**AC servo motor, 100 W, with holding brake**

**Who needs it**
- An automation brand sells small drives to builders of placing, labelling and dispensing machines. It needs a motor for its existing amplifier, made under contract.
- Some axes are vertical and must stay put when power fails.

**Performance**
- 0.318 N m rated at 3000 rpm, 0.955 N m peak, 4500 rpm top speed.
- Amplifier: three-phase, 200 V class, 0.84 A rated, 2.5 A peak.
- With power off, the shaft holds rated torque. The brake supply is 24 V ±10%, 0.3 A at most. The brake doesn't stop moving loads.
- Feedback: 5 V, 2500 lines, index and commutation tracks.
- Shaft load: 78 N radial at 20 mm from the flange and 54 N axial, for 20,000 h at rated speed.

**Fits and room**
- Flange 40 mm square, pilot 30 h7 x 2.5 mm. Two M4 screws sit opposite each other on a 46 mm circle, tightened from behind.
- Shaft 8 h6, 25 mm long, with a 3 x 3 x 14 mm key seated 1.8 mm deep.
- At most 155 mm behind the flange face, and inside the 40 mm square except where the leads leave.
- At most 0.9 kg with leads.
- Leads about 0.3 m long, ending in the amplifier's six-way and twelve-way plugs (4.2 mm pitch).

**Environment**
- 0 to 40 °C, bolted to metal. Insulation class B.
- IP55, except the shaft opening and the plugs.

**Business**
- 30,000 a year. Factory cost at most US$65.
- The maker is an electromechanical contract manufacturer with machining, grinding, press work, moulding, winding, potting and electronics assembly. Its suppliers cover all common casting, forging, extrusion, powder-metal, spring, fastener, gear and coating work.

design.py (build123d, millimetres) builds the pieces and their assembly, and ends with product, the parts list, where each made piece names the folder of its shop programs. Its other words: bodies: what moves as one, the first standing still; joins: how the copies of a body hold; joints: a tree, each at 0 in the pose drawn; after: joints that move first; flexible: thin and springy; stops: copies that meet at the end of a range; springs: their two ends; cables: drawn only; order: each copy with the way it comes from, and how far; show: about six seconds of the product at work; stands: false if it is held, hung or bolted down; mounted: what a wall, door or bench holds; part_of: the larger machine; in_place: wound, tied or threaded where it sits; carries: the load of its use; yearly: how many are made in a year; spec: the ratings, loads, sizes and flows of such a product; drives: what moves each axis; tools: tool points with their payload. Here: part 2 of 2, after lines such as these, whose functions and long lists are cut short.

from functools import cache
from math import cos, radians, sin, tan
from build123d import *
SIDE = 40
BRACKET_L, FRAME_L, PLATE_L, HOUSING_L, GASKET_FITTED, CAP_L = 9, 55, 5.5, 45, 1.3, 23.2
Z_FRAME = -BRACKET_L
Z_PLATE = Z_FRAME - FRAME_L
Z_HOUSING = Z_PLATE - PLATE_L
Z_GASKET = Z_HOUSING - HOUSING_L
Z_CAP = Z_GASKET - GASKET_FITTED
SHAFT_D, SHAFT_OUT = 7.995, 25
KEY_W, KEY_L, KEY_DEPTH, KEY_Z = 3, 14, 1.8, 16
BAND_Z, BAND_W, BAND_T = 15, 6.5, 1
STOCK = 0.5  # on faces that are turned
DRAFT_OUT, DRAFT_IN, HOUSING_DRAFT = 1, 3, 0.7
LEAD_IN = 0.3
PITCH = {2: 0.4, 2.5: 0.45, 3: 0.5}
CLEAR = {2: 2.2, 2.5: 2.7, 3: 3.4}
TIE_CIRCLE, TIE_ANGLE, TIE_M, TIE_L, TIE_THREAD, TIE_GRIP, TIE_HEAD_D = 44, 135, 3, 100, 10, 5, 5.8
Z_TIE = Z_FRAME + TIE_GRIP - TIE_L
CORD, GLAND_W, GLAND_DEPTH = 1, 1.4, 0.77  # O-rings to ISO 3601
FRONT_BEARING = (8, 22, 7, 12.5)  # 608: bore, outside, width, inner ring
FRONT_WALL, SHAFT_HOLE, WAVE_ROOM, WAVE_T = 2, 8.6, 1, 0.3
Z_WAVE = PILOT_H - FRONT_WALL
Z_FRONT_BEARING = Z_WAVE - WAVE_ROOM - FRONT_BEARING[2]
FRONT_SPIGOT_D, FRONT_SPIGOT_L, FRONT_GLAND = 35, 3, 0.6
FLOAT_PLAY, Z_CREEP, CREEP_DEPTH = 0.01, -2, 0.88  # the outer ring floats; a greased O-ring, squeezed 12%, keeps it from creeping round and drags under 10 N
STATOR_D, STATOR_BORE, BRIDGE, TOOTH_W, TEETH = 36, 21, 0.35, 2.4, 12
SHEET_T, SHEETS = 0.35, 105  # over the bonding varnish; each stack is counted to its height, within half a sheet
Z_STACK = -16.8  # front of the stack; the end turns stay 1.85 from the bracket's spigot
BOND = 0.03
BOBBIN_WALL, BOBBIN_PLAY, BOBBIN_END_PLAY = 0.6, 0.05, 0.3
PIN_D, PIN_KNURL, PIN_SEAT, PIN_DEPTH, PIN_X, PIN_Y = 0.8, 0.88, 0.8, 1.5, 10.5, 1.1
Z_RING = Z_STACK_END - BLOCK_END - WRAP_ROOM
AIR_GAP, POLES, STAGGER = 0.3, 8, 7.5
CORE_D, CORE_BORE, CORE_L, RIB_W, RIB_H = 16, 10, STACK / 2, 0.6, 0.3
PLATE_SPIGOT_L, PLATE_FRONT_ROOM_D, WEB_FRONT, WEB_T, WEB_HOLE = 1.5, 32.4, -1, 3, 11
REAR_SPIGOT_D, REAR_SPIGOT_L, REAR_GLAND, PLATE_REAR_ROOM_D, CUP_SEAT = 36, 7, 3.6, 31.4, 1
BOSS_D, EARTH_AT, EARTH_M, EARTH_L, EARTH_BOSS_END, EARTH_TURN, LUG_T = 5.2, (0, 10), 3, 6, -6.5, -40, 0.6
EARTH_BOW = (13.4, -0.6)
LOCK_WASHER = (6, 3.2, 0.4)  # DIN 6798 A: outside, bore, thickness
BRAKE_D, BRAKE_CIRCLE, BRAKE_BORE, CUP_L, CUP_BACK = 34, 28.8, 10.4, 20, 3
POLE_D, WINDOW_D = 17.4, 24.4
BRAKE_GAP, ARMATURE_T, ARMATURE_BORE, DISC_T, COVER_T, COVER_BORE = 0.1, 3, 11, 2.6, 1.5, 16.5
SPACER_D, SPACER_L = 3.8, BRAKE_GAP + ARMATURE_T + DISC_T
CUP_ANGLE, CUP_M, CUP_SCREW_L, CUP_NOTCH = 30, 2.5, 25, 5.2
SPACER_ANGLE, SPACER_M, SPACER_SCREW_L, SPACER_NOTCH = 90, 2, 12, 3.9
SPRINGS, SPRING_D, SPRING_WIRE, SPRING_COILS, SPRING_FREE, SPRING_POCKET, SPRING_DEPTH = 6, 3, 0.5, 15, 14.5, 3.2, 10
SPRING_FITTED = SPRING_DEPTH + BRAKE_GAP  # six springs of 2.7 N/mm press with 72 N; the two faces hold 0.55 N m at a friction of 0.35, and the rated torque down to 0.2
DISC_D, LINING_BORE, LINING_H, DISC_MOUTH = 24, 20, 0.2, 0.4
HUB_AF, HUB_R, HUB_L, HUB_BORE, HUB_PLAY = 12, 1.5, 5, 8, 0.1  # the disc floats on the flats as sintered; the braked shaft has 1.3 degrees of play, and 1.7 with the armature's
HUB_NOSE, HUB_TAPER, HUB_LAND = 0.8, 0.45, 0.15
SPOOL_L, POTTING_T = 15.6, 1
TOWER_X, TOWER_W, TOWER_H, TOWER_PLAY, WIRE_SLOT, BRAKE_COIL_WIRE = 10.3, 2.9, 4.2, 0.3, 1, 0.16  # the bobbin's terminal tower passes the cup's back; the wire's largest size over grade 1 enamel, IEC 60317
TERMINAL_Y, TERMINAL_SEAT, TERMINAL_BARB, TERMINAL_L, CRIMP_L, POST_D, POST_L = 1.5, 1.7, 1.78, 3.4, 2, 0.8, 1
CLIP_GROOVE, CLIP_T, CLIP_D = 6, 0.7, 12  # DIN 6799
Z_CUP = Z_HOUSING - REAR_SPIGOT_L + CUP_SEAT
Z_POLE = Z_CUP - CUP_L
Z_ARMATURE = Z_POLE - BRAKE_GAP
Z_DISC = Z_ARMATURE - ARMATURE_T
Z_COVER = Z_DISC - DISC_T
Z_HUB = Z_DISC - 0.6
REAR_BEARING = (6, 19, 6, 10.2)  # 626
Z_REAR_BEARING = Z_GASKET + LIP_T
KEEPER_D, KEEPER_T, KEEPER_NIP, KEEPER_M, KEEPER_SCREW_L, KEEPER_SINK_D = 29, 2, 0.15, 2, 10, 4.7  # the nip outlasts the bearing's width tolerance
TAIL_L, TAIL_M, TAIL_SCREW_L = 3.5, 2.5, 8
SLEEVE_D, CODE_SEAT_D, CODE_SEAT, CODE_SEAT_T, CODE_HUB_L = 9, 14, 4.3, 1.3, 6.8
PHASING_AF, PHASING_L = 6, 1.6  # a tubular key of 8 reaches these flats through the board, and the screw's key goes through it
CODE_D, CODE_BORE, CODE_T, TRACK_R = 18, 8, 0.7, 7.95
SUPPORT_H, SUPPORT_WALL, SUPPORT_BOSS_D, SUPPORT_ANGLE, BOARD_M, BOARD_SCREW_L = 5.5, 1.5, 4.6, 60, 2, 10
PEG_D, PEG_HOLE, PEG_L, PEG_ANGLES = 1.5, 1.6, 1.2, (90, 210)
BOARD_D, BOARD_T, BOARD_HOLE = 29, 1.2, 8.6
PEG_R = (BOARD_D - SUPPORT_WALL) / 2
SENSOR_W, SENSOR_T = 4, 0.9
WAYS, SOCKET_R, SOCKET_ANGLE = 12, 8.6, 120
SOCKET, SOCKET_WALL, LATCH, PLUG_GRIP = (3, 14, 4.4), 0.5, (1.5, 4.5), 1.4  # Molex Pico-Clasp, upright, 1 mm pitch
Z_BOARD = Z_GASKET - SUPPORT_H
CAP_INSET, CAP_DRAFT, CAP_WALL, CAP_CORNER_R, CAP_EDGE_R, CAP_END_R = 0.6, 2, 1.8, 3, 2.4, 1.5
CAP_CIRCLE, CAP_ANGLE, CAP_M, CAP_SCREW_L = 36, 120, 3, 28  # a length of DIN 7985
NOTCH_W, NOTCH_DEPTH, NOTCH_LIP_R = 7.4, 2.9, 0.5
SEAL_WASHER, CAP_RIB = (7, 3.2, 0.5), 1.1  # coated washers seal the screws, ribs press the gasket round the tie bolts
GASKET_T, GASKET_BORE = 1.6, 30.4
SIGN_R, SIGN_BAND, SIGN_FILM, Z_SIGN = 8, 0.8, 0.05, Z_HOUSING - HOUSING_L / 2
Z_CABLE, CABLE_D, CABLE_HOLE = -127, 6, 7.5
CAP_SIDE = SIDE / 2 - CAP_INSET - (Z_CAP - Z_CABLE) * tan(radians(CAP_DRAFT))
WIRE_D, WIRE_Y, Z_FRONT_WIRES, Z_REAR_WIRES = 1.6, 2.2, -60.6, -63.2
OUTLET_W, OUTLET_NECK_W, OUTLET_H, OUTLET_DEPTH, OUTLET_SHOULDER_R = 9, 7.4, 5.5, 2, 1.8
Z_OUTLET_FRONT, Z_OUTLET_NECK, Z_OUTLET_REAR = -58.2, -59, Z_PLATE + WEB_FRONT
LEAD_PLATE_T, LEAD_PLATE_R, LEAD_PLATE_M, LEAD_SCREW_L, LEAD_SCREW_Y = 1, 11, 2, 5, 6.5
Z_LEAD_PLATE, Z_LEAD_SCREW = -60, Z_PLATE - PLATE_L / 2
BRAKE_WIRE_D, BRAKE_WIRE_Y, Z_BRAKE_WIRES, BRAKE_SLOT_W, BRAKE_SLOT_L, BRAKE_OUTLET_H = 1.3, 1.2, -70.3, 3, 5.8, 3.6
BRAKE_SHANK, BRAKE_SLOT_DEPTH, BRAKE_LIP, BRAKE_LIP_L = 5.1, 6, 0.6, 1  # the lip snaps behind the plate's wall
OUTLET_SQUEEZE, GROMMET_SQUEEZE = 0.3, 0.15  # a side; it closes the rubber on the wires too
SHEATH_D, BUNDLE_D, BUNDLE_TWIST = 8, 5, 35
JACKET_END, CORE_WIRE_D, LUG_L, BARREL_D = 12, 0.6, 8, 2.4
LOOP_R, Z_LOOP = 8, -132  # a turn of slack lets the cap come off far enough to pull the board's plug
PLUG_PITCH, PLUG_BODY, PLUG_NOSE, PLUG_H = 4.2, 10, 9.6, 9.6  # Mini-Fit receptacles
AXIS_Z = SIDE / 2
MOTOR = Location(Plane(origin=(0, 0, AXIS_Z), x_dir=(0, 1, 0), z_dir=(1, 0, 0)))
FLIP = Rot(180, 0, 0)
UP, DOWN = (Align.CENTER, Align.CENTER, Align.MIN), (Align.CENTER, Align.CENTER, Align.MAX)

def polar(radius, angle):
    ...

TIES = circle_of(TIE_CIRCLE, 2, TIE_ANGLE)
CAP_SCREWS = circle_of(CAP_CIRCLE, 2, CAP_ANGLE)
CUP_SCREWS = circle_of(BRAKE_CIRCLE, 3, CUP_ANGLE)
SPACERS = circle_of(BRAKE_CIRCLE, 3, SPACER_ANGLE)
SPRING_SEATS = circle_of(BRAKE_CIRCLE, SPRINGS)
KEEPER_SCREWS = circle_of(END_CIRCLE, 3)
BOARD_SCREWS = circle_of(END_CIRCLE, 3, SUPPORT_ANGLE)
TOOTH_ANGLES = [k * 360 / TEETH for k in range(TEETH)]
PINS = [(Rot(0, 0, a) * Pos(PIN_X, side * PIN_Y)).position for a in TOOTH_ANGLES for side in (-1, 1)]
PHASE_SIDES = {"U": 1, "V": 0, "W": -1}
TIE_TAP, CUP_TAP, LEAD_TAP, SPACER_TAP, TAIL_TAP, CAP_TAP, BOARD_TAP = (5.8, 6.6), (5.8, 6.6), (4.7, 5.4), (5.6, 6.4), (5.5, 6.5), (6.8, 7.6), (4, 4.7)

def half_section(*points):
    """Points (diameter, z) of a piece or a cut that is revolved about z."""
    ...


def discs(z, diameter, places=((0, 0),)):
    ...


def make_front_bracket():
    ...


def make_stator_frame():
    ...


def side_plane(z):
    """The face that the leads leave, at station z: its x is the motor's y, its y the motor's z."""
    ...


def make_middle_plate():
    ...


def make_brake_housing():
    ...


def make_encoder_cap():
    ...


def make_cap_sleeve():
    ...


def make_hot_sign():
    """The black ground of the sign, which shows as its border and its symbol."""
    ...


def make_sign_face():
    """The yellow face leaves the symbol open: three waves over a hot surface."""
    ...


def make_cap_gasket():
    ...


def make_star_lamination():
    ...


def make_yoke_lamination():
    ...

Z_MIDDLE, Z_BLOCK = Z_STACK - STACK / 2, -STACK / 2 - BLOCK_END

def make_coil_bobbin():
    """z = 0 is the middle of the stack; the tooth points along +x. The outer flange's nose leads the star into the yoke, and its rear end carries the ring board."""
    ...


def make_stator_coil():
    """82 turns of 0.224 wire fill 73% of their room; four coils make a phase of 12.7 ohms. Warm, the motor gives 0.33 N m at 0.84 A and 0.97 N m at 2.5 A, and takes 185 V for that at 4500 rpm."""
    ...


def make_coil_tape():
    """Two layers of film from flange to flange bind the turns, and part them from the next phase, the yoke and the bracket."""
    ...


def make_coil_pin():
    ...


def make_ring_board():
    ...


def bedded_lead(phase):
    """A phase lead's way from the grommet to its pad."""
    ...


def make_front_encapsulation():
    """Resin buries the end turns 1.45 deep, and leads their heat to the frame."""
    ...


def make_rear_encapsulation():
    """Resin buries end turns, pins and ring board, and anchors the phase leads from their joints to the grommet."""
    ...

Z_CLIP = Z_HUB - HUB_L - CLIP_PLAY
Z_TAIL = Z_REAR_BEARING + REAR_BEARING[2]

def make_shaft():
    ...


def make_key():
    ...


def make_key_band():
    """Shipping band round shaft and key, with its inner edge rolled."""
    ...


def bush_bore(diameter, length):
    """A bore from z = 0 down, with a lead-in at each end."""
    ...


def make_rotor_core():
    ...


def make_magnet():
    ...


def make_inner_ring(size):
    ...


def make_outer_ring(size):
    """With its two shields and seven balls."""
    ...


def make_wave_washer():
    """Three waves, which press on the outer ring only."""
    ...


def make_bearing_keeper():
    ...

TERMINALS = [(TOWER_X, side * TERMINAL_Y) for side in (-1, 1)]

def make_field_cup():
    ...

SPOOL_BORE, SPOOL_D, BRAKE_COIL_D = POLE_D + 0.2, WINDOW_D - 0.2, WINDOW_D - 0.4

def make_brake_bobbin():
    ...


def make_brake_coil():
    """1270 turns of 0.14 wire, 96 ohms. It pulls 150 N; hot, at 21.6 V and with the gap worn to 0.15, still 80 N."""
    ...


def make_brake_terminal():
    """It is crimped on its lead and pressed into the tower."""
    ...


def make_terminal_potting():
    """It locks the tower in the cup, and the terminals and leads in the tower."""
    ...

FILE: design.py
def make_coil_potting():
    """It covers the bobbin, and leads the coil's heat to the outer pole."""
    top = SPOOL_L - BOBBIN_WALL
    with BuildPart() as potting:
        revolve(half_section((POLE_D, 0), (SPOOL_D, 0), (SPOOL_D, BOBBIN_WALL), (BRAKE_COIL_D, BOBBIN_WALL), (BRAKE_COIL_D, top), (WINDOW_D, top), (WINDOW_D, -POTTING_T), (POLE_D, -POTTING_T)), Axis.Z)
    return potting.part


def rim_notches(angle, width):
    with BuildSketch() as notches:
        with PolarLocations(BRAKE_CIRCLE / 2 + 2, 3, angle):
            SlotCenterToCenter(4, width)
    return notches.sketch


def make_armature():
    with BuildPart() as armature:
        with BuildSketch():
            Circle(BRAKE_D / 2)
            Circle(ARMATURE_BORE / 2, mode=Mode.SUBTRACT)
            add(rim_notches(SPACER_ANGLE, SPACER_NOTCH), mode=Mode.SUBTRACT)
            add(rim_notches(CUP_ANGLE, CUP_NOTCH), mode=Mode.SUBTRACT)
        extrude(amount=ARMATURE_T)
    return armature.part


def make_cover_plate():
    with BuildPart() as cover:
        with BuildSketch():
            Circle(BRAKE_D / 2)
            Circle(COVER_BORE / 2, mode=Mode.SUBTRACT)
            add(rim_notches(CUP_ANGLE, CUP_NOTCH), mode=Mode.SUBTRACT)
            with Locations(*SPACERS):
                Circle(CLEAR[SPACER_M] / 2, mode=Mode.SUBTRACT)
        extrude(amount=COVER_T)
    return cover.part


def hub_section(play=0, z=0):
    with BuildSketch(Plane.XY.offset(z)) as section:
        RectangleRounded(HUB_AF + play, HUB_AF + play, HUB_R + play / 2)
    return section.sketch


def make_friction_disc(stock=0):
    """Its thickness sets the gap and its square hole the play, so both are pressed with stock, then faced and broached."""
    root, mouth, web = LINING_BORE - 2 * LINING_H, LINING_BORE + 2 * stock, DISC_T - LINING_H
    with BuildPart() as disc:
        revolve(half_section((0, LINING_H), (root, LINING_H), (mouth, -stock), (DISC_D, -stock), (DISC_D, DISC_T + stock), (mouth, DISC_T + stock), (root, web), (0, web)), Axis.Z)
        extrude(hub_section(HUB_PLAY - stock), DISC_T, mode=Mode.SUBTRACT)
        extrude(hub_section(HUB_PLAY + 2 * DISC_MOUTH, web), -DISC_MOUTH - stock / 2, taper=45, mode=Mode.SUBTRACT)
    return disc.part


def brake_hub_blank():
    """The tapered rear end leads the friction disc on."""
    with BuildPart() as blank:
        extrude(hub_section(), HUB_NOSE - HUB_L)
        loft([hub_section(-2 * HUB_LAND, HUB_NOSE - HUB_L), hub_section(-2 * (HUB_LAND + HUB_TAPER), -HUB_L)], ruled=True)
    return blank.part


def make_brake_hub():
    with BuildPart() as hub:
        add(brake_hub_blank())
        revolve(bush_bore(HUB_BORE, HUB_L), Axis.Z, mode=Mode.SUBTRACT)
    return hub.part


def make_tube(outside, bore, length):
    with BuildPart() as tube:
        revolve(half_section((bore, 0), (outside, 0), (outside, length), (bore, length)), Axis.Z)
    return tube.part


def make_brake_spacer():
    return make_tube(SPACER_D, CLEAR[SPACER_M], SPACER_L)


def make_brake_spring():
    return make_tube(SPRING_D, SPRING_D - 2 * SPRING_WIRE, SPRING_FITTED)


def make_hub_clip():
    with BuildPart() as clip:
        with BuildSketch():
            Circle(CLIP_D / 2)
            Circle(CLIP_GROOVE / 2, mode=Mode.SUBTRACT)
            with Locations((CLIP_D / 2, 0)):
                Rectangle(CLIP_D, 0.88 * CLIP_GROOVE, mode=Mode.SUBTRACT)
        extrude(amount=CLIP_T)
    return clip.part


# ---------------------------------------------------------------- encoder
CODE_HUB_BORE_L = TAIL_L + 0.3


def make_encoder_hub():
    """It turns freely on the tail until it is phased; then the centre screw draws its sleeve against the rear bearing's inner ring."""
    bore, pilot = REAR_BEARING[0], CODE_BORE - 2 * BOND
    with BuildPart() as hub:
        revolve(half_section((bore + 2 * LEAD_IN, 0), (SLEEVE_D, 0), (SLEEVE_D, CODE_SEAT_T - CODE_SEAT), (CODE_SEAT_D, CODE_SEAT_T - CODE_SEAT), (CODE_SEAT_D, -CODE_SEAT),
                             (pilot, -CODE_SEAT), (pilot, -CODE_HUB_L + LEAD_IN), (pilot - 2 * LEAD_IN, -CODE_HUB_L), (CLEAR[TAIL_M], -CODE_HUB_L),
                             (CLEAR[TAIL_M], -CODE_HUB_BORE_L), (bore, -CODE_HUB_BORE_L), (bore, -LEAD_IN)), Axis.Z)
        with Locations(*[(side * (PHASING_AF + CODE_BORE) / 2, 0, -CODE_HUB_L) for side in (-1, 1)]):
            Box(CODE_BORE, CODE_BORE, PHASING_L, align=UP, mode=Mode.SUBTRACT)
    return hub.part


def make_code_disc():
    return make_tube(CODE_D, CODE_BORE, CODE_T)


def make_encoder_support():
    with BuildPart() as support:
        extrude(discs(0, BOARD_D), -SUPPORT_H, taper=0.5)
        extrude(discs(-SUPPORT_H, BOARD_D - 2 * SUPPORT_WALL - 0.2), SUPPORT_H, taper=0.5, mode=Mode.SUBTRACT)
        extrude(discs(0, SUPPORT_BOSS_D, BOARD_SCREWS), -SUPPORT_H, taper=0.5)
        extrude(discs(-SUPPORT_H, CLEAR[BOARD_M] + 0.1, BOARD_SCREWS), SUPPORT_H, taper=0.5, mode=Mode.SUBTRACT)
        extrude(discs(0, PEG_D - 0.02, [polar(PEG_R - 0.01, a) for a in PEG_ANGLES]), PEG_L, taper=1)
        extrude(discs(-SUPPORT_H, PEG_D - 0.1, [polar(PEG_R - 0.07, a) for a in PEG_ANGLES]), -PEG_L, taper=1)
    return support.part


def make_encoder_board():
    """It lies face down, so that its y is the motor's -y."""
    with BuildPart() as board:
        with BuildSketch():
            Circle(BOARD_D / 2)
            Circle(BOARD_HOLE / 2, mode=Mode.SUBTRACT)
            with Locations(*BOARD_SCREWS):
                Circle(CLEAR[BOARD_M] / 2, mode=Mode.SUBTRACT)
            for angle in PEG_ANGLES:
                SlotCenterPoint(polar(PEG_R + 1, -angle), polar(PEG_R - 0.07, -angle), PEG_D, mode=Mode.SUBTRACT)
        extrude(amount=BOARD_T)
    return board.part


def make_encoder_sensor():
    with BuildPart() as sensor:
        Box(SENSOR_W, SENSOR_W, SENSOR_T, align=DOWN)
    return sensor.part


def socket_room(z, grow=0):
    """The plug's nose, with the rib under its latch that keys it."""
    depth, width, _ = SOCKET
    with BuildSketch(Plane.XY.offset(z)) as section:
        Rectangle(depth - 2 * SOCKET_WALL, width - 2 * SOCKET_WALL + grow)
        Rectangle(depth / 2 + LATCH[0] - SOCKET_WALL, LATCH[1] - 2 * SOCKET_WALL, align=(Align.MIN, Align.CENTER))
    return section.sketch


def make_encoder_socket():
    depth, width, height = SOCKET
    with BuildPart() as socket:
        with BuildSketch():
            Rectangle(depth, width)
            Rectangle(depth / 2 + LATCH[0], LATCH[1], align=(Align.MIN, Align.CENTER))
        extrude(amount=height)
        extrude(socket_room(2 * SOCKET_WALL), height, mode=Mode.SUBTRACT)
    return socket.part


def make_board_plug():
    depth, width, height = SOCKET
    with BuildPart() as plug:
        extrude(socket_room(2 * SOCKET_WALL, 0.06), height + PLUG_GRIP - 2 * SOCKET_WALL)
        with Locations((0, 0, height)):
            Box(depth, width, PLUG_GRIP, align=UP)
    return plug.part


# ---------------------------------------------------------------- leads
LEAD_WAYS = [*((side * WIRE_Y, Z_FRONT_WIRES) for side in PHASE_SIDES.values()), (0, Z_REAR_WIRES)]


def outlet_section(height, width, front, rear, radius):
    with BuildSketch(Plane.XY.offset(height)) as section:
        with Locations((0, (front + rear) / 2 - Z_PLATE)):
            RectangleRounded(width, front - rear, radius)
    return section.sketch


def make_lead_grommet():
    """z points out of the side face; y = 0 is the seam behind the frame."""
    shoulder = Z_OUTLET_REAR - Z_PLATE - 1 + OUTLET_SHOULDER_R, OUTLET_H - OUTLET_SHOULDER_R
    with BuildPart() as grommet:
        extrude(outlet_section(0, OUTLET_W + 2 * OUTLET_SQUEEZE, Z_OUTLET_FRONT + OUTLET_SQUEEZE, Z_OUTLET_REAR - OUTLET_SQUEEZE, OUTLET_SQUEEZE), -OUTLET_DEPTH)
        extrude(outlet_section(0, OUTLET_NECK_W, Z_OUTLET_NECK, Z_OUTLET_REAR, 0.6), LEAD_PLATE_T)
        loft([outlet_section(LEAD_PLATE_T, OUTLET_W - 0.2, Z_OUTLET_FRONT + 0.3, Z_OUTLET_REAR - 1, 1.8),
              outlet_section(OUTLET_H, OUTLET_W - 0.6, Z_OUTLET_FRONT, Z_OUTLET_REAR - 0.5, 1.8)], ruled=True)
        fillet(grommet.edges().group_by(Axis.Z)[-1], LEAD_IN)
        with BuildSketch(Plane.YZ), Locations(shoulder):
            Rectangle(OUTLET_H, OUTLET_H, align=(Align.MAX, Align.MIN))
            Circle(OUTLET_SHOULDER_R - 0.05, mode=Mode.SUBTRACT)
        extrude(amount=OUTLET_W, both=True, mode=Mode.SUBTRACT)
        extrude(discs(-OUTLET_DEPTH, WIRE_D, [(y, z - Z_PLATE) for y, z in LEAD_WAYS]), OUTLET_H + OUTLET_DEPTH, mode=Mode.SUBTRACT)
    return grommet.part


def make_brake_grommet():
    with BuildPart() as grommet:
        with BuildSketch():
            SlotOverall(BRAKE_SLOT_L + 2 * GROMMET_SQUEEZE, BRAKE_SLOT_W + 2 * GROMMET_SQUEEZE)
        extrude(amount=-BRAKE_SHANK)
        with BuildSketch(Plane.XY.offset(-BRAKE_SHANK)):
            SlotOverall(BRAKE_SLOT_L + 2 * BRAKE_LIP, BRAKE_SLOT_W + 2 * BRAKE_LIP)
        extrude(amount=-BRAKE_LIP_L)
        chamfer(grommet.edges().group_by(Axis.Z)[0], BRAKE_LIP)
        with BuildSketch():
            SlotOverall(BRAKE_SLOT_L + 0.8, BRAKE_SLOT_W + 0.8)
        extrude(amount=BRAKE_OUTLET_H, taper=3)
        fillet(grommet.edges().group_by(Axis.Z)[-1], 0.6)
        extrude(discs(BRAKE_OUTLET_H, BRAKE_WIRE_D, [(side * BRAKE_WIRE_Y, 0) for side in (-1, 1)]), -(BRAKE_OUTLET_H + BRAKE_SHANK + BRAKE_LIP_L), mode=Mode.SUBTRACT)
    return grommet.part


def make_cable_grommet():
    neck, inside = CABLE_HOLE + 2 * GROMMET_SQUEEZE, -CAP_WALL
    with BuildPart() as grommet:
        revolve(half_section((CABLE_D, inside - 1), (neck + 0.2, inside - 1), (neck + 1.1, inside - 0.3), (neck + 1.1, inside), (neck, inside), (neck, 0),
                             (neck + 0.9, 0), (neck + 0.5, 2.2), (neck - 0.2, 2.4), (neck - 0.2, 3.4), (CABLE_D, 3.4)), Axis.Z)
    return grommet.part


def make_lead_plate():
    """It slides into the grommet's groove and keeps it in; y = 0 is the seam behind the frame."""
    centre, rear = Z_LEAD_PLATE - Z_PLATE, -PLATE_L + 0.1
    with BuildPart() as plate:
        with BuildSketch() as blank:
            with BuildLine():
                nose = CenterArc((0, centre), LEAD_PLATE_R, 0, 180)
                Polyline(nose @ 1, (-LEAD_PLATE_R, rear), (-OUTLET_NECK_W / 2, rear), (-OUTLET_NECK_W / 2, Z_OUTLET_NECK - Z_PLATE),
                         (OUTLET_NECK_W / 2, Z_OUTLET_NECK - Z_PLATE), (OUTLET_NECK_W / 2, rear), (LEAD_PLATE_R, rear), nose @ 0)
            make_face()
            fillet([v for v in blank.vertices() if abs(v.Y - centre) > 0.01], 0.6)
            with Locations(*[(side * LEAD_SCREW_Y, Z_LEAD_SCREW - Z_PLATE) for side in (-1, 1)]):
                Circle(CLEAR[LEAD_PLATE_M] / 2, mode=Mode.SUBTRACT)
        extrude(amount=LEAD_PLATE_T, dir=(0, 0, 1))
    return plate.part


def make_earth_terminal():
    with BuildPart() as lug:
        with BuildSketch():
            Circle(2.8)
            with Locations((LUG_L / 2, 0)):
                Rectangle(LUG_L - 1, BARREL_D - 0.4)
            Circle(1.6, mode=Mode.SUBTRACT)
        extrude(amount=LUG_T)
        with BuildSketch(Plane.YZ.offset(LUG_L)):
            with Locations((0, BARREL_D / 2)):
                Circle(BARREL_D / 2)
        extrude(amount=-LUG_L / 2)
    return lug.part


def make_cable_tie(bore):
    with BuildPart() as tie:
        with BuildSketch():
            Circle(bore / 2 + 0.7)
            with Locations((0, -bore / 2 - 1.2)):
                RectangleRounded(3, 2.2, 0.4)
            Circle(bore / 2, mode=Mode.SUBTRACT)
        extrude(amount=1, both=True)
    return tie.part


def plug_ways(ways):
    """In the order of Mini-Fit's circuits: the first row lies away from the latch."""
    return [((k - (ways / 2 - 1) / 2) * PLUG_PITCH, row * PLUG_PITCH / 2) for row in (-1, 1) for k in range(ways // 2)]


def make_plug(ways):
    """Wires enter at z = 0; the keyed noses point to +z, the latch to +y."""
    with BuildPart() as plug:
        Box(ways / 2 * PLUG_PITCH + 1.2, PLUG_H, PLUG_BODY, align=UP)
        with BuildSketch(Plane.XY.offset(PLUG_BODY)):
            for k, place in enumerate(plug_ways(ways)):
                row, column = divmod(k, ways // 2)
                with Locations(place):
                    RectangleRounded(3.6, 3.6, 1 if (column % 4 in (1, 2)) != row else 0.2)
                    Rectangle(1.8, 1.8, mode=Mode.SUBTRACT)
        extrude(amount=PLUG_NOSE)
        with BuildSketch(Plane.YZ):
            with BuildLine():
                Polyline([(PLUG_H / 2 + y, z) for y, z in ((0, 7), (2, 7), (2.6, 1), (3.6, 1), (3.2, 16), (1.4, 16), (1.4, 14.5), (2.2, 14.5), (2.2, 9), (0, 9))], close=True)
            make_face()
        extrude(amount=1.7, both=True)
    return plug.part


def make_o_ring(bore):
    with BuildPart() as ring:
        Torus((bore + CORD) / 2, CORD / 2)
    return ring.part


def make_socket_screw(size, length):
    head, key = {2: (3.8, 1.5), 2.5: (4.5, 2), 3: (5.5, 2.5)}[size]
    with BuildPart() as screw:
        revolve(half_section((0, size), (head - 0.4, size), (head, size - 0.2), (head, 0), (size, 0), (size, -length + 0.3), (size - 0.6, -length), (0, -length)), Axis.Z)
        with BuildSketch(Plane.XY.offset(size)):
            RegularPolygon(key / 2, 6, major_radius=False)
        extrude(amount=-size / 2, mode=Mode.SUBTRACT)
    return screw.part


def make_tie_bolt():
    return make_socket_screw(TIE_M, TIE_L)


def make_pan_screw(size, length):
    head, high = {2: (4, 1.6), 3: (5.6, 2.4)}[size]
    with BuildPart() as screw:
        revolve(half_section((0, high), (head, high), (head, 0), (size, 0), (size, -length + 0.3), (size - 0.6, -length), (0, -length)), Axis.Z)
        fillet(screw.edges().group_by(Axis.Z)[-1], high / 2)
        with BuildSketch(Plane.XY.offset(high)):
            Rectangle(head / 2, size / 4)
            Rectangle(size / 4, head / 2)
        extrude(amount=-high / 2, mode=Mode.SUBTRACT)
    return screw.part


def make_sunk_screw(size, length):
    head = 2.24 * size
    with BuildPart() as screw:
        revolve(half_section((0, 0), (head, 0), (size, (size - head) / 2), (size, -length + 0.2), (size - 0.4, -length), (0, -length)), Axis.Z)
        with BuildSketch():
            RegularPolygon(size / 3, 6, major_radius=False)
        extrude(amount=-0.8, mode=Mode.SUBTRACT)
    return screw.part


# The leads as they lie, in the product's frame
TIE_PLACE = Plane(origin=(-58.4, 33, 20), x_dir=(-0.93, 0.37, 0), z_dir=(0.37, 0.93, 0))
SHEATH_WAY = [(-48.5, 48.5, 20), (-36.8, 61.3, 19), (-23.5, 72.5, 18), (-4.6, 78, 16), (14.4, 75.4, 13), (34.7, 67.5, 9), (52, 57, 6), (74, 36, 4.1), (84, 6, 4.05), (85, -22, 4.05), (85, -50, 4.05)]
CABLE_WAY = [(-125.6, 28.2, 20), (-122.2, 33.5, 20), (-116, 38.8, 19), (-101.4, 46.8, 17), (-81, 57, 14), (-59.7, 67, 11), (-37.5, 77, 8), (-14.3, 86.6, 5),
             (6.8, 90, 3), (31.8, 87.3, 3), (56, 83, 3), (86, 70, 3), (108, 44, 4), (113, 20, 4.8)]
POWER_PLUG = Plane(origin=(85, -72, PLUG_H / 2), x_dir=(1, 0, 0), z_dir=(0, -1, 0))
ENCODER_PLUG = Plane(origin=(113, -4, PLUG_H / 2), x_dir=(1, 0, 0), z_dir=(0, -1, 0))
SHEATH_PATH = Edge.make_spline([Vector(p) for p in SHEATH_WAY])
SHEATH_STATIONS = [(SHEATH_PATH @ (k / 14), SHEATH_PATH % (k / 14)) for k in range(15)]


def at(z, x=0, y=0, turn=0):
    return MOTOR * Location((x, y, z), (0, 0, turn))


def on_side(z, y=0, out=0):
    return MOTOR * Location(side_plane(z)) * Pos(y, 0, out)


def spot(x, y, z):
    """A point of the motor in the product's frame."""
    return [z, x, AXIS_Z + y]


def way(x, y, z):
    return [z, x, y]


def lead(d, finish, points):
    return {"d": d, "finish": finish, "through": [["frame", [round(c, 2) for c in p], [round(c, 3) for c in Vector(*t).normalized()]] for p, t in points]}


def harness(clock, pin):
    """One wire of the bundle, from the tie through the sleeve to its way in the plug."""
    points = []
    for centre, heading in [(TIE_PLACE.origin, TIE_PLACE.z_dir), *SHEATH_STATIONS]:
        across, up = polar(1.65, clock + (BUNDLE_TWIST if points else 0))
        points.append((centre + heading.cross(Vector(0, 0, 1)).normalized() * across + Vector(0, 0, up), heading))
    return [*points, (POWER_PLUG.from_local_coords(plug_ways(6)[pin - 1]), POWER_PLUG.z_dir)]


def through_grommet(y, z):
    return [(spot(SIDE / 2 - OUTLET_DEPTH, y, z), way(1, 0, 0)), (spot(SIDE / 2 + OUTLET_H, y, z), way(1, 0, 0))]


def phase_lead(phase, colour, clock, pin):
    path = bedded_lead(phase)
    bedded = [(spot(*path @ t), way(*-(path % t))) for t in (1, 0.5)]
    return lead(WIRE_D, colour, [*bedded, *through_grommet(PHASE_SIDES[phase] * WIRE_Y, Z_FRONT_WIRES), *harness(clock, pin)])


def earth_lead(clock, pin):
    """It lies in a bow, so that it is the last to come taut."""
    barrel = (EARTH_PLACE * Pos(LUG_L, 0, BARREL_D / 2)).position
    bow = (spot(*EARTH_BOW, Z_REAR_WIRES - 0.4), way(1, 0, 0))
    return lead(WIRE_D, "#2c7a30 plastic", [(barrel, radial(EARTH_TURN)), bow, *through_grommet(0, Z_REAR_WIRES), *harness(clock, pin)])


def brake_lead(side, clock, pin):
    y, foot = side * BRAKE_WIRE_Y, Z_CUP - CUP_BACK
    bend = Z_BRAKE_WIRES - foot - TOWER_H
    return lead(BRAKE_WIRE_D, "#d01c38 plastic", [
        *((spot(TOWER_X, side * TERMINAL_Y, foot + z), way(0, 0, 1)) for z in (TERMINAL_L - CRIMP_L, TOWER_H)), (spot(TOWER_X + bend, y, Z_BRAKE_WIRES), way(1, 0, 0)),
        (spot(SIDE / 2 + BRAKE_OUTLET_H, y, Z_BRAKE_WIRES), way(1, 0, 0)), (spot(27.8, y, -67.2), way(0.5, 0, 0.87)), *harness(clock, pin)])


def encoder_cores():
    """Ten cores and the shield's drain: from the board's plug into the jacket, and out of it into the plug. Way 11 is empty."""
    colours = {1: "red", 2: "black", 3: "blue", 4: "white", 5: "yellow", 6: "orange", 7: "purple", 8: "grey", 9: "green", 10: "brown", 12: "silver"}
    cores = []
    for pin, colour in colours.items():
        start = (SOCKET_PLACE * Pos(0, (WAYS + 1) / 2 - pin, SOCKET[2] + PLUG_GRIP)).position
        bunched = spot(JACKET_END, ((WAYS + 1) / 2 - pin) * CORE_WIRE_D * 0.6, Z_CABLE + (pin % 2 - 0.5) * CORE_WIRE_D)
        across, up = plug_ways(WAYS)[pin - 1]
        radius, z = LOOP_R + ((pin - 1) // 2 - 2.5) * CORE_WIRE_D, Z_LOOP + (pin % 2 - 0.5) * CORE_WIRE_D
        turn = [(spot(*polar(radius, a), z), way(*polar(1, a + 90), 0)) for a in (200, 245, 290)]
        cores.append(lead(CORE_WIRE_D, f"{colour} plastic", [(start, way(0, 0, -1)), *turn, (bunched, way(1, 0, 0))]))
        cores.append(lead(CORE_WIRE_D, f"{colour} plastic", [(Vector(CABLE_WAY[-1]) + Vector(across, 0, up) * 0.18, ENCODER_PLUG.z_dir),
                                                             (ENCODER_PLUG.from_local_coords((across, up)), ENCODER_PLUG.z_dir)]))
    return cores


def encoder_cable():
    points = [Vector(p) for p in (spot(JACKET_END, 0, Z_CABLE), spot(CAP_SIDE + 3, 0, Z_CABLE), *CABLE_WAY)]
    headings = [way(1, 0, 0), way(1, 0, 0), *((c - b).normalized() + (b - a).normalized() for a, b, c in zip(points[1:], points[2:], points[3:])), (0, -1, 0)]
    return lead(CABLE_D, "black rubber", zip(points, headings))


EARTH_PLACE = at(Z_PLATE + WEB_FRONT, *EARTH_AT, EARTH_TURN)
BOARD_PLACE = at(Z_BOARD) * FLIP
SOCKET_PLACE = BOARD_PLACE * Rot(0, 0, -SOCKET_ANGLE) * Pos(SOCKET_R, 0, BOARD_T)
GROMMET_PLACE = on_side(Z_CABLE, 0, CAP_SIDE - SIDE / 2) * Rot(CAP_DRAFT, 0, 0)
SIGN_INSET = (Z_HOUSING + STOCK - Z_SIGN) * tan(radians(HOUSING_DRAFT))
SIGN_PLACE = at(0, turn=90) * Location(side_plane(Z_SIGN)) * Pos(SIGN_R / 4, 0, -SIGN_INSET) * Rot(HOUSING_DRAFT, 0, 0) * Rot(0, 0, 90)
Z_CAP_SEAT = Z_CAP - CAP_L + NOTCH_DEPTH
ROWS = [(Z_STACK, 0), (Z_STACK - CORE_L, STAGGER)]
MAGNET_PLACES = [(z, turn + k * 360 / POLES) for z, turn in ROWS for k in range(POLES)]

if __name__ == "__main__":
    star, yoke, bobbin, coil, pin = make_star_lamination(), make_yoke_lamination(), make_coil_bobbin(), make_stator_coil(), make_coil_pin()
    core, magnet, spring, spacer = make_rotor_core(), make_magnet(), make_brake_spring(), make_brake_spacer()
    tie_bolt, cup_screw, cover_screw = make_tie_bolt(), make_socket_screw(CUP_M, CUP_SCREW_L), make_pan_screw(SPACER_M, SPACER_SCREW_L)
    keeper_screw, board_screw, cap_screw = make_sunk_screw(KEEPER_M, KEEPER_SCREW_L), make_pan_screw(BOARD_M, BOARD_SCREW_L), make_pan_screw(CAP_M, CAP_SCREW_L)
    plate_screw, seal_washer = make_socket_screw(LEAD_PLATE_M, LEAD_SCREW_L), make_tube(*SEAL_WASHER)
    tape, terminal, sleeve = make_coil_tape(), make_brake_terminal(), make_cap_sleeve()
    assembly = Compound(children=[
        at(0) * make_front_bracket(),  # Front bracket-1
        at(Z_FRAME) * make_stator_frame(),  # Stator frame-1
        at(Z_PLATE) * make_middle_plate(),  # Middle plate-1
        at(Z_HOUSING) * make_brake_housing(),  # Brake housing-1
        at(Z_GASKET - (GASKET_FITTED + GASKET_T) / 2) * make_cap_gasket(),  # Cap gasket-1
        at(Z_CAP) * make_encoder_cap(),  # Encoder cap-1
        at(Z_FRAME - FRONT_GLAND - GLAND_W / 2) * make_o_ring(FRONT_SPIGOT_D - 2 * GLAND_DEPTH),  # Front seal-1
        at(Z_HOUSING - REAR_GLAND - GLAND_W / 2) * make_o_ring(REAR_SPIGOT_D - 2 * GLAND_DEPTH),  # Rear seal-1
        at(Z_CREEP - GLAND_W / 2) * make_o_ring(FRONT_BEARING[1] + 2 * (CREEP_DEPTH - CORD)),  # Creep ring-1
        *[at(Z_TIE, x, y) * FLIP * tie_bolt for x, y in TIES],  # Tie bolt
        *[at(Z_CAP_SEAT, x, y) * sleeve for x, y in CAP_SCREWS],  # Cap sleeve
        *[at(Z_CAP_SEAT, x, y) * FLIP * seal_washer for x, y in CAP_SCREWS],  # Seal washer
        *[at(Z_CAP_SEAT - SEAL_WASHER[2], x, y) * FLIP * cap_screw for x, y in CAP_SCREWS],  # Cap screw
        *[at(Z_STACK - (k + 1) * SHEET_T) * star for k in range(SHEETS)],  # Star lamination
        *[at(Z_STACK - (k + 1) * SHEET_T) * yoke for k in range(SHEETS)],  # Yoke lamination
        *[at(Z_MIDDLE, turn=a) * bobbin for a in TOOTH_ANGLES],  # Coil bobbin
        *[at(Z_MIDDLE, turn=a) * coil for a in TOOTH_ANGLES],  # Stator coil
        *[at(Z_MIDDLE, turn=a) * tape for a in TOOTH_ANGLES],  # Coil tape
        *[at(Z_MIDDLE + Z_BLOCK + PIN_DEPTH, p.X, p.Y) * pin for p in PINS],  # Coil pin
        at(0) * make_front_encapsulation(),  # Front encapsulation-1
        at(0) * make_rear_encapsulation(),  # Rear encapsulation-1
        at(Z_RING) * FLIP * make_ring_board(),  # Ring board-1
        at(0) * make_shaft(),  # Shaft-1
        at(KEY_Z, 0, KEY_DEPTH - SHAFT_D / 2) * make_key(),  # Key-1
        at(BAND_Z) * make_key_band(),  # Key band-1
        *[at(z, turn=turn) * core for z, turn in ROWS],  # Rotor core
        *[at(z - 0.05, turn=turn) * magnet for z, turn in MAGNET_PLACES],  # Magnet
        at(Z_FRONT_BEARING) * make_inner_ring(FRONT_BEARING),  # Front bearing inner ring-1
        at(Z_FRONT_BEARING) * make_outer_ring(FRONT_BEARING),  # Front bearing outer ring-1
        at(Z_WAVE - WAVE_ROOM) * make_wave_washer(),  # Wave washer-1
        at(Z_REAR_BEARING) * make_inner_ring(REAR_BEARING),  # Rear bearing inner ring-1
        at(Z_REAR_BEARING) * make_outer_ring(REAR_BEARING),  # Rear bearing outer ring-1
        at(Z_TAIL) * make_bearing_keeper(),  # Bearing keeper-1
        *[at(Z_GASKET + KEEPER_SINK_D / 2 - 1.12 * KEEPER_M, x, y) * FLIP * keeper_screw for x, y in KEEPER_SCREWS],  # Keeper screw
        at(Z_CUP) * make_field_cup(),  # Field cup-1
        at(Z_CUP - CUP_BACK) * make_brake_bobbin(),  # Brake bobbin-1
        at(Z_CUP - CUP_BACK) * make_brake_coil(),  # Brake coil-1
        at(Z_CUP - CUP_BACK - SPOOL_L) * make_coil_potting(),  # Coil potting-1
        *[at(Z_CUP - CUP_BACK, x, y) * terminal for x, y in TERMINALS],  # Brake terminal
        at(Z_CUP - CUP_BACK) * make_terminal_potting(),  # Terminal potting-1
        *[at(Z_ARMATURE, x, y) * spring for x, y in SPRING_SEATS],  # Brake spring
        *[at(Z_COVER, x, y) * spacer for x, y in SPACERS],  # Brake spacer
        at(Z_DISC) * make_armature(),  # Armature-1
        at(Z_COVER) * make_friction_disc(),  # Friction disc-1
        at(Z_COVER - COVER_T) * make_cover_plate(),  # Cover plate-1
        *[at(Z_COVER - COVER_T, x, y) * FLIP * cover_screw for x, y in SPACERS],  # Cover screw

        *[at(Z_POLE, x, y) * FLIP * cup_screw for x, y in CUP_SCREWS],  # Cup screw
        at(Z_HUB) * make_brake_hub(),  # Brake hub-1
        at(Z_CLIP - CLIP_T, turn=180 + CUP_ANGLE) * make_hub_clip(),  # Hub clip-1
        at(Z_REAR_BEARING) * make_encoder_hub(),  # Encoder hub-1
        at(Z_REAR_BEARING - CODE_SEAT - CODE_T) * make_code_disc(),  # Code disc-1
        at(Z_REAR_BEARING - CODE_HUB_L) * FLIP * make_socket_screw(TAIL_M, TAIL_SCREW_L),  # Hub screw-1
        at(Z_GASKET) * make_encoder_support(),  # Encoder support-1
        BOARD_PLACE * make_encoder_board(),  # Encoder board-1
        BOARD_PLACE * Pos(0, TRACK_R) * make_encoder_sensor(),  # Encoder sensor-1
        SOCKET_PLACE * make_encoder_socket(),  # Encoder socket-1
        SOCKET_PLACE * make_board_plug(),  # Board plug-1
        *[at(Z_BOARD - BOARD_T, x, y) * FLIP * board_screw for x, y in BOARD_SCREWS],  # Board screw
        GROMMET_PLACE * make_cable_grommet(),  # Cable grommet-1
        GROMMET_PLACE * Pos(0, 0, -CAP_WALL - 2) * make_cable_tie(CABLE_D),  # Cable grip-1
        on_side(Z_PLATE) * make_lead_grommet(),  # Lead grommet-1
        on_side(Z_PLATE) * make_lead_plate(),  # Lead plate-1
        *[on_side(Z_LEAD_SCREW, side * LEAD_SCREW_Y, LEAD_PLATE_T) * plate_screw for side in (-1, 1)],  # Plate screw
        on_side(Z_BRAKE_WIRES) * make_brake_grommet(),  # Brake grommet-1
        SIGN_PLACE * make_hot_sign(),  # Hot sign-1
        SIGN_PLACE * Pos(0, 0, SIGN_FILM) * make_sign_face(),  # Sign face-1
        EARTH_PLACE * make_earth_terminal(),  # Earth terminal-1
        EARTH_PLACE * Pos(0, 0, LUG_T) * make_tube(*LOCK_WASHER),  # Earth washer-1
        EARTH_PLACE * Pos(0, 0, LUG_T + LOCK_WASHER[2]) * make_pan_screw(EARTH_M, EARTH_L),  # Earth screw-1
        Location(TIE_PLACE) * make_cable_tie(BUNDLE_D),  # Cable tie-1
        Location(POWER_PLUG) * make_plug(6),  # Power plug-1
        Location(ENCODER_PLUG) * make_plug(WAYS),  # Encoder plug-1
    ])


def copies(name, count):
    return [f"{name}-{k + 1}" for k in range(count)]


def put(names, side, travel):
    return {"put": [names] if isinstance(names, str) else names, "from": side, "travel": travel}


def made(folder, material, finish):
    return {"folder": folder, "material": material, "finish": finish}


def thread(size, start, end, male=False):
    return {"male": male, "d": size, "pitch": PITCH[size], "from": list(start), "to": list(end)}


FRONT, REAR, OUT, IN = [1, 0, 0], [-1, 0, 0], [0, 1, 0], [0, -1, 0]
radial = lambda angle: way(*polar(1, angle), 0)
STARS, YOKES, MAGNETS = copies("Star lamination", SHEETS), copies("Yoke lamination", SHEETS), copies("Magnet", 2 * POLES)
SILVER = "#c4c6c6 paint"

product = {
    "name": "AC servo motor, 100 W, with holding brake",
    "yearly": 30000,
    "pieces": {
        "Front bracket": {**made("front_bracket", "aluminium A380", SILVER), "threads": [thread(TIE_M, (x, y, Z_FRAME), (x, y, Z_FRAME + TIE_TAP[0])) for x, y in TIES]},
        "Stator frame": made("stator_frame", "aluminium 6063-T6", SILVER),
        "Middle plate": made("middle_plate", "aluminium A380", SILVER),
        "Brake housing": made("brake_housing", "aluminium A380", SILVER),
        "Cap gasket": made("cap_gasket", "rubber NBR", "black rubber"),
        "Encoder cap": made("encoder_cap", "PBT-GF30", "#0a50b4 plastic"),
        "Cap sleeve": made("cap_sleeve", "brass C360", "brass"),
        "Star lamination": made("star_lamination", "electrical steel M270-35A", "steel"),
        "Yoke lamination": made("yoke_lamination", "electrical steel M270-35A", "steel"),
        "Coil bobbin": made("coil_bobbin", "PA6 V0", "#e6dfc8 plastic"),  # both bobbins are a heat-stabilised nylon for class B
        "Ring board": made("ring_board", "FR4", "green plastic"),
        "Shaft": made("shaft", "steel C45", "steel"),
        "Rotor core": made("rotor_core", "sintered steel", "steel"),  # this and the field cup are soft magnetic iron with 0.45% phosphorus
        "Bearing keeper": made("bearing_keeper", "structural steel S355", "zinc steel"),
        "Field cup": made("field_cup", "sintered steel", "blackened steel"),
        "Brake bobbin": made("brake_bobbin", "PA6 V0", "#e6dfc8 plastic"),
        "Brake spring": made("brake_spring", "spring steel", "steel"),
        "Brake spacer": made("brake_spacer", "free-cutting steel 11SMnPb30", "steel"),
        "Armature": made("armature", "steel DC01", "nickel"),
        "Friction disc": made("friction_disc", "bakelite", "#4a3a2c plastic"),  # the lining is an aramid-filled phenolic friction compound, with a static friction of 0.35 or more on nickel
        "Cover plate": made("cover_plate", "steel DC01", "nickel"),
        "Brake hub": made("brake_hub", "sintered steel", "steel"),
        "Encoder hub": made("encoder_hub", "aluminium 6061-T6", "aluminium"),
        "Encoder support": made("encoder_support", "PBT-GF30", "black plastic"),
        "Encoder board": made("encoder_board", "FR4", "green plastic"),
        "Cable grommet": made("cable_grommet", "rubber NBR", "black rubber"),
        "Lead grommet": made("lead_grommet", "rubber NBR", "black rubber"),
        "Brake grommet": made("brake_grommet", "rubber NBR", "black rubber"),
        "Lead plate": made("lead_plate", "stainless steel 304", "stainless steel"),
        "Tie bolt": {**made("tie_bolt", "bolt steel 23MnB4", "zinc steel"), "threads": [thread(TIE_M, (0, 0, TIE_THREAD - TIE_L), (0, 0, -TIE_L), male=True)]},
        "Stator coil": {"bought": "enamelled copper wire 0.224 grade 2, 82 turns, 3.2 ohm", "material": "copper", "finish": "copper", "grams": 2.7},
        "Coil tape": {"bought": "polyester insulating tape 0.05, class B, 5 kV, two layers", "material": "PET", "finish": "yellow plastic", "grams": 0.06},
        "Brake coil": {"bought": "enamelled copper wire 0.14 grade 1, 1270 turns, 24 V 6 W", "material": "copper", "finish": "copper", "grams": 12},
        "Front encapsulation": {"bought": "filled epoxy potting resin, class B", "material": "resin", "finish": "#30302e plastic", "grams": 3.3},
        "Rear encapsulation": {"bought": "filled epoxy potting resin, class B, rear", "material": "resin", "finish": "#30302e plastic", "grams": 7.2},
        "Coil potting": {"bought": "epoxy potting resin", "material": "resin", "finish": "black plastic", "grams": 0.7},
        "Terminal potting": {"bought": "epoxy potting resin, for the terminals", "material": "resin", "finish": "black plastic", "grams": 0.03},
        "Brake terminal": {"bought": "barbed crimp terminal 1.7 x 3 for 0.25 mm2, tinned brass", "material": "brass", "finish": "tin", "grams": 0.04},
        "Coil pin": {"bought": "knurled terminal pin 0.8 x 4.8, tinned brass", "material": "brass", "finish": "tin", "grams": 0.02},
        "Magnet": {"bought": "NdFeB N48SH arc magnet, nickel plated", "material": "steel", "finish": "nickel", "grams": 1.8},
        "Key": {"bought": "parallel key DIN 6885 A 3x3x14", "material": "steel C45", "finish": "steel", "grams": 0.9},
        "Key band": {"bought": "yellow rubber shipping band", "material": "rubber", "finish": "#c8960c plastic", "grams": 0.3},
        "Front bearing inner ring": {"bought": "deep-groove ball bearing 608ZZ C3, 8 x 22 x 7", "material": "steel", "finish": "steel", "grams": 3.5},
        "Front bearing outer ring": {"bought": "deep-groove ball bearing 608ZZ C3, 8 x 22 x 7", "material": "steel", "finish": "steel", "grams": 9.5},
        "Rear bearing inner ring": {"bought": "deep-groove ball bearing 626ZZ C3, 6 x 19 x 6", "material": "steel", "finish": "steel", "grams": 2.2},
        "Rear bearing outer ring": {"bought": "deep-groove ball bearing 626ZZ C3, 6 x 19 x 6", "material": "steel", "finish": "steel", "grams": 6.6},
        "Wave washer": {"bought": "wave spring washer for 22 mm bearings, 0.3 thick, 1.6 free, 26 N at 1.0", "material": "spring steel", "finish": "blackened steel", "grams": 0.3, "flexible": True},
        "Hub clip": {"bought": "DIN6799 6"},
        "Creep ring": {"bought": "ORING 21.8x1"},
        "Front seal": {"bought": "ORING 33.5x1"},
        "Rear seal": {"bought": "ORING 34.5x1"},
        "Code disc": {"bought": "reflective glass code disc 18 x 8, 2500 lines, index and commutation tracks", "material": "glass", "finish": "chrome", "grams": 0.4},
        "Encoder sensor": {"bought": "reflective optical encoder chip 5 V, ABZ and UVW, QFN-16, rated to 115 C", "material": "plastic", "finish": "black plastic", "grams": 0.05},
        "Encoder socket": {"bought": "Molex Pico-Clasp 501331-1207 socket, rated to 105 C", "material": "plastic", "finish": "#e8e0c8 plastic", "grams": 0.3},
        "Board plug": {"bought": "Molex Pico-Clasp 501330-1200 keyed plug", "material": "plastic", "finish": "white plastic", "grams": 0.2},
        "Power plug": {"bought": "Molex 5557-06R plug, 6 ways, 600 V 9 A", "material": "plastic", "finish": "#ece8dc plastic", "grams": 3},
        "Encoder plug": {"bought": "Molex 5557-12R plug, 12 ways", "material": "plastic", "finish": "#ece8dc plastic", "grams": 6},
        "Earth terminal": {"bought": "ring terminal M3 for 0.5 mm2", "material": "copper", "finish": "tin", "grams": 0.3},
        "Earth washer": {"bought": "serrated lock washer DIN 6798 A 3.2", "material": "spring steel", "finish": "zinc steel", "grams": 0.05},  # its teeth are left off
        "Seal washer": {"bought": "sealing washer 3.2 x 7 x 0.5, stainless with a film of nitrile", "material": "stainless steel 304", "finish": "stainless steel", "grams": 0.12},
        "Cable tie": {"bought": "cable tie 2 mm", "material": "PA6", "finish": "black plastic", "grams": 0.1},
        "Cable grip": {"bought": "cable tie 2 mm, as strain relief", "material": "PA6", "finish": "black plastic", "grams": 0.1},
        "Hot sign": {"bought": "hot-surface sign ISO 7010 W017, 14 x 12, polyester film, rated to 120 C", "material": "PET", "finish": "black plastic", "grams": 0.006},
        "Sign face": {"bought": "hot-surface sign ISO 7010 W017, 14 x 12, polyester film, rated to 120 C", "material": "PET", "finish": "yellow plastic", "grams": 0.003},
        "Cap screw": {"bought": f"ISO7045 M{CAP_M}x{CAP_SCREW_L}"},
        "Keeper screw": {"bought": f"ISO10642 M{KEEPER_M}x{KEEPER_SCREW_L}"},
        "Cover screw": {"bought": f"ISO7045 M{SPACER_M}x{SPACER_SCREW_L}"},
        "Cup screw": {"bought": f"ISO4762 M{CUP_M}x{CUP_SCREW_L}"},
        "Hub screw": {"bought": f"ISO4762 M{TAIL_M}x{TAIL_SCREW_L}"},
        "Board screw": {"bought": f"ISO7045 M{BOARD_M}x{BOARD_SCREW_L}"},
        "Plate screw": {"bought": f"ISO4762 M{LEAD_PLATE_M}x{LEAD_SCREW_L}", "finish": "zinc steel"},
        "Earth screw": {"bought": f"ISO7045 M{EARTH_M}x{EARTH_L}"},
    },
    "bodies": {
        "frame": ["Front bracket-1"],
        "rotor": ["Shaft-1", "Key-1", "Key band-1", *copies("Rotor core", 2), *MAGNETS, "Front bearing inner ring-1", "Rear bearing inner ring-1",
                  "Brake hub-1", "Hub clip-1", "Encoder hub-1", "Code disc-1", "Hub screw-1",
                  "Friction disc-1"],  # it turns with the hub, but floats along it within the gap
        "armature": ["Armature-1"],
    },
    "joins": [
        *([a, b, "glue"] for stack in (STARS, YOKES) for a, b in zip(stack, stack[1:])),
        *([STARS[k], YOKES[k], "press"] for k in (0, SHEETS // 2, SHEETS - 1)),
        *([YOKES[k], "Stator frame-1", "press"] for k in (0, SHEETS // 2, SHEETS - 1)),
        *([resin, other, "glue"] for resin in ("Front encapsulation-1", "Rear encapsulation-1") for other in ("Stator frame-1", *copies("Coil bobbin", TEETH))),
        ["Rear encapsulation-1", "Ring board-1", "glue"],
        *([f"Stator coil-{k + 1}", f"Coil bobbin-{k + 1}", "linked"] for k in range(TEETH)),
        *([f"Coil tape-{k + 1}", f"Stator coil-{k + 1}", "glue"] for k in range(TEETH)),
        *([f"Coil pin-{k + 1}", f"Stator coil-{k // 2 + 1}", "solder"] for k in range(2 * TEETH)),
        *([f"Coil pin-{k + 1}", f"Coil bobbin-{k // 2 + 1}", "press"] for k in range(2 * TEETH)),
        *([f"Coil pin-{k + 1}", "Ring board-1", "solder"] for k in range(2 * TEETH)),
        *([core, "Shaft-1", "press"] for core in copies("Rotor core", 2)),
        *([name, f"Rotor core-{k // POLES + 1}", "glue"] for k, name in enumerate(MAGNETS)),
        ["Front bearing inner ring-1", "Shaft-1", "press"],
        ["Creep ring-1", "Front bracket-1", "press"],
        ["Front bearing outer ring-1", "Creep ring-1", "press"],  # the O-ring keeps it from turning, but lets it slide under the wave washer
        ["Rear bearing inner ring-1", "Shaft-1", "press"],
        ["Key-1", "Shaft-1", "press"],
        ["Key band-1", "Shaft-1", "press"],  # stretched over shaft and key
        ["Brake hub-1", "Shaft-1", "press"],
        ["Hub clip-1", "Shaft-1", "snap"],
        ["Brake coil-1", "Brake bobbin-1", "linked"],
        ["Coil potting-1", "Field cup-1", "glue"],
        ["Coil potting-1", "Brake bobbin-1", "glue"],
        *([name, other, how] for name in copies("Brake terminal", 2) for other, how in (("Brake bobbin-1", "press"), ("Brake coil-1", "solder"))),
        ["Terminal potting-1", "Field cup-1", "glue"],
        ["Terminal potting-1", "Brake bobbin-1", "glue"],
        ["Code disc-1", "Encoder hub-1", "glue"],
        ["Hub screw-1", "Shaft-1", "glue"],  # removable thread locker; the tie bolts and the screws of brake, keeper, board and cap have it too
        ["Encoder sensor-1", "Encoder board-1", "solder"],
        ["Encoder socket-1", "Encoder board-1", "solder"],
        ["Board plug-1", "Encoder socket-1", "press"],  # the plug's friction lock
        ["Cable grommet-1", "Encoder cap-1", "snap"],
        ["Brake grommet-1", "Middle plate-1", "snap"],
        ["Hot sign-1", "Brake housing-1", "glue"],
        ["Sign face-1", "Hot sign-1", "glue"],
        *([name, "Encoder cap-1", "glue"] for name in copies("Cap sleeve", 2)),  # with a sealing adhesive
    ],
    "joints": [
        {"name": "shaft", "type": "hinge", "on": "frame", "moves": "rotor", "at": spot(0, 0, 0), "axis": FRONT, "after": {"brake": BRAKE_GAP}},
        {"name": "brake", "type": "slide", "on": "frame", "moves": "armature", "at": spot(0, 0, Z_ARMATURE), "axis": FRONT, "range": [0, BRAKE_GAP]},  # the coil pulls, the springs return
    ],
    "stops": [
        {"joint": "brake", "at": 0, "between": ["Armature-1", "Friction disc-1"]},
        {"joint": "brake", "at": BRAKE_GAP, "between": ["Armature-1", "Field cup-1"]},
    ],
    "springs": [{"copy": f"Brake spring-{k + 1}", "from": ["frame", spot(x, y, Z_POLE + SPRING_DEPTH)], "to": ["armature", spot(x, y, Z_ARMATURE)]} for k, (x, y) in enumerate(SPRING_SEATS)],
    "drives": [
        {"joint": "shaft", "by": ["Stator coil-1", "Magnet-1"], "rated": 0.318, "peak": 0.955, "speed": 4500 * 6, "brake": True},
    ],
    "tools": [{"on": "Shaft-1", "at": spot(0, 0, 20), "payload_kg": 7.95}],  # 78 N across the shaft
    # Three phases, 200 V class, 0.84 A rated, 2.5 A peak, from the amplifier: power plug 1 to 3, red, white and blue 0.5 mm2, ring board, twelve coils in star.
    # The fuse and the overload cut-out are the amplifier's; the motor has none of its own.
    # Earth: power plug 4, green 0.5 mm2, ring terminal under its own screw and lock washer on a bare pad of the middle plate; the bare seam faces and the tie bolts carry it on.
    # 24 V 0.25 A from the cabinet's brake relay, which has the varistor: power plug 5 and 6, two red wires, two potted terminals, brake coil.
    # 5 V 0.1 A from the amplifier: encoder plug 1 and 2, shielded cable, encoder board; A and B pairs, index, U, V and W return on 3 to 10, the shield on 12, as the matched amplifier takes them.
    # The cabinet's stop button cuts the amplifier and the 24 V, and the springs apply the brake.
    "cables": [
        phase_lead("U", "#d83440 plastic", 90, 1),
        phase_lead("V", "white plastic", 30, 2),
        phase_lead("W", "#1434a8 plastic", -30, 3),
        earth_lead(-90, 4),
        brake_lead(1, 150, 5),
        brake_lead(-1, 210, 6),
        lead(SHEATH_D, "black rubber", SHEATH_STATIONS),
        encoder_cable(),
        *encoder_cores(),
    ],
    "order": [
        *({"group": f"pole {k + 1}", "steps": [{"put": [f"Coil bobbin-{k + 1}"]}, put([f"Coil pin-{2 * k + 1}", f"Coil pin-{2 * k + 2}"], REAR, 4),
                                               {"put": [f"Stator coil-{k + 1}"], "in_place": "wound"}, {"put": [f"Coil tape-{k + 1}"], "in_place": "wound"}]} for k in range(TEETH)),
        {"group": "star", "steps": [{"put": STARS[:1]}, *(put(name, REAR, 2) for name in STARS[1:]), *(put(f"@pole {k + 1}", radial(a), 8) for k, a in enumerate(TOOTH_ANGLES))]},
        # a mandrel in the bore guides the star into the yoke, which at 150 C has 0.04 of play; the frame at 180 C takes the stator with 0.07
        {"group": "stator", "steps": [{"put": YOKES[:1]}, *(put(name, REAR, 2) for name in YOKES[1:]), put("@star", REAR, 45), put("Ring board-1", REAR, 5)]},
        {"group": "wound frame", "steps": [{"put": ["Stator frame-1"]}, put("@stator", REAR, 55), put("Lead grommet-1", REAR, 10),
                                           {"put": ["Front encapsulation-1", "Rear encapsulation-1"], "in_place": "poured"}]},
        {"group": "rotor", "steps": [{"put": ["Shaft-1"]}, put("Rotor core-1", REAR, 105), put("Rotor core-2", REAR, 90),
                                     *(put(name, radial(turn), 5) for name, (_, turn) in zip(MAGNETS, MAGNET_PLACES)),
                                     put(["Front bearing inner ring-1", "Front bearing outer ring-1"], FRONT, 35)]},
        {"group": "middle plate", "steps": [{"put": ["Middle plate-1"]}, put("Earth terminal-1", FRONT, 5), put("Earth washer-1", FRONT, 5), put("Earth screw-1", FRONT, 10), put("Rear seal-1", REAR, 6)]},
        {"group": "brake coil", "steps": [{"put": ["Brake bobbin-1"]}, {"put": ["Brake coil-1"], "in_place": "wound"}, put(copies("Brake terminal", 2), FRONT, 6)]},
        {"group": "brake magnet", "steps": [{"put": ["Field cup-1"]}, put("@brake coil", REAR, 24), {"put": ["Coil potting-1", "Terminal potting-1"], "in_place": "poured"}]},
        {"group": "housing", "steps": [{"put": ["Brake housing-1"]}, put(["Rear bearing inner ring-1", "Rear bearing outer ring-1"], FRONT, 46), put("Bearing keeper-1", FRONT, 40), put(copies("Keeper screw", 3), REAR, 12)]},
        {"group": "code wheel", "steps": [{"put": ["Encoder hub-1"]}, put("Code disc-1", REAR, 4)]},
        {"group": "board", "steps": [{"put": ["Encoder board-1"]}, put("Encoder sensor-1", FRONT, 3), put("Encoder socket-1", REAR, 4)]},
        {"group": "cap", "steps": [{"put": ["Encoder cap-1"]}, put(copies("Cap sleeve", 2), FRONT, 24), put("Cable grommet-1", OUT, 8), {"put": ["Cable grip-1"], "in_place": "tied"}]},
        {"put": ["Front bracket-1"]},
        put("Front seal-1", REAR, 5),
        put("Wave washer-1", REAR, 15),
        put("Creep ring-1", REAR, 12),
        put("@rotor", REAR, 40),
        put("@wound frame", REAR, 110),
        put("@middle plate", REAR, 58),  # the lead outlet leaves no room for an O-ring: this seam gets liquid gasket, which is left off
        put("Lead plate-1", FRONT, 14),
        put(copies("Plate screw", 2), OUT, 8),
        put("@brake magnet", REAR, 48),  # its leads go out through the open slot
        put(copies("Cup screw", 3), REAR, 35),
        put("Brake grommet-1", OUT, 10),  # it slides down the leads
        put(copies("Brake spring", SPRINGS), REAR, 12),
        put("Armature-1", REAR, 24),
        put("Brake hub-1", REAR, 20),  # pressed on in the open, with the shaft's nose on the anvil; it then keeps the armature down
        put(copies("Brake spacer", 3), REAR, 8),
        put("Friction disc-1", REAR, 20),  # felt on over the hub's taper
        put("Cover plate-1", REAR, 18),
        put(copies("Cover screw", 3), REAR, 14),
        put("Hub clip-1", radial(CUP_ANGLE), 24),
        put("@housing", REAR, 50),  # pressed by the bearing's inner ring
        put(copies("Tie bolt", 2), REAR, 112),
        put("@code wheel", REAR, 6),
        put("Encoder support-1", REAR, 10),
        put("@board", REAR, 5),
        put(copies("Board screw", 3), REAR, 12),
        put("Board plug-1", REAR, 6),
        # phasing: with the brake released, direct current from U to V and W holds the rotor; the hub is turned by its flats until track U switches, and held there while its screw is tightened
        put("Hub screw-1", REAR, 12),
        put("Cap gasket-1", REAR, 14),
        put("@cap", REAR, 14),
        put(copies("Seal washer", 2), REAR, 5),
        put(copies("Cap screw", 2), REAR, 32),
        put(["Hot sign-1", "Sign face-1"], [0, 0, 1], 5),
        put("Key-1", [0, 0, -1], 4),
        put("Key band-1", FRONT, 12),
        {"put": ["Cable tie-1"], "in_place": "tied"},
        put(["Power plug-1", "Encoder plug-1"], IN, 10),
    ],
    "show": [
        {"move": {"brake": BRAKE_GAP}, "seconds": 0.4},
        {"move": {"shaft": 1080}, "seconds": 2.2},
        {"move": {"shaft": 990}, "seconds": 0.6},
        {"move": {"shaft": 900}, "seconds": 0.6},
        {"move": {"shaft": 0}, "seconds": 1.8},
        {"move": {"brake": 0}, "seconds": 0.4},
    ],
    "stands": False,
    "mounted": ["Front bracket-1"],
    "part_of": "machine axis",
    "carries": [{"on": ["Shaft-1"], "newtons": 78}],
    "spec": {
        "grams": 750,  # with the leads
        "volts": 200, "watts": 100,  # at the shaft; some 40 W of heat leave by the flange, which is bolted to metal
        "ip": 55,  # but for the shaft opening and the plugs
        "loads": [{"on": "Shaft-1", "newtons": 78, "way": [0, 0, -1], "at": spot(0, 0, 20)}, {"on": "Shaft-1", "newtons": 54, "way": REAR, "at": spot(0, 0, SHAFT_OUT)}, {"joint": "shaft", "newton_metres": 0.955}],
        "mates": [["Front bracket-1", "PCD 46"]],
    },
}
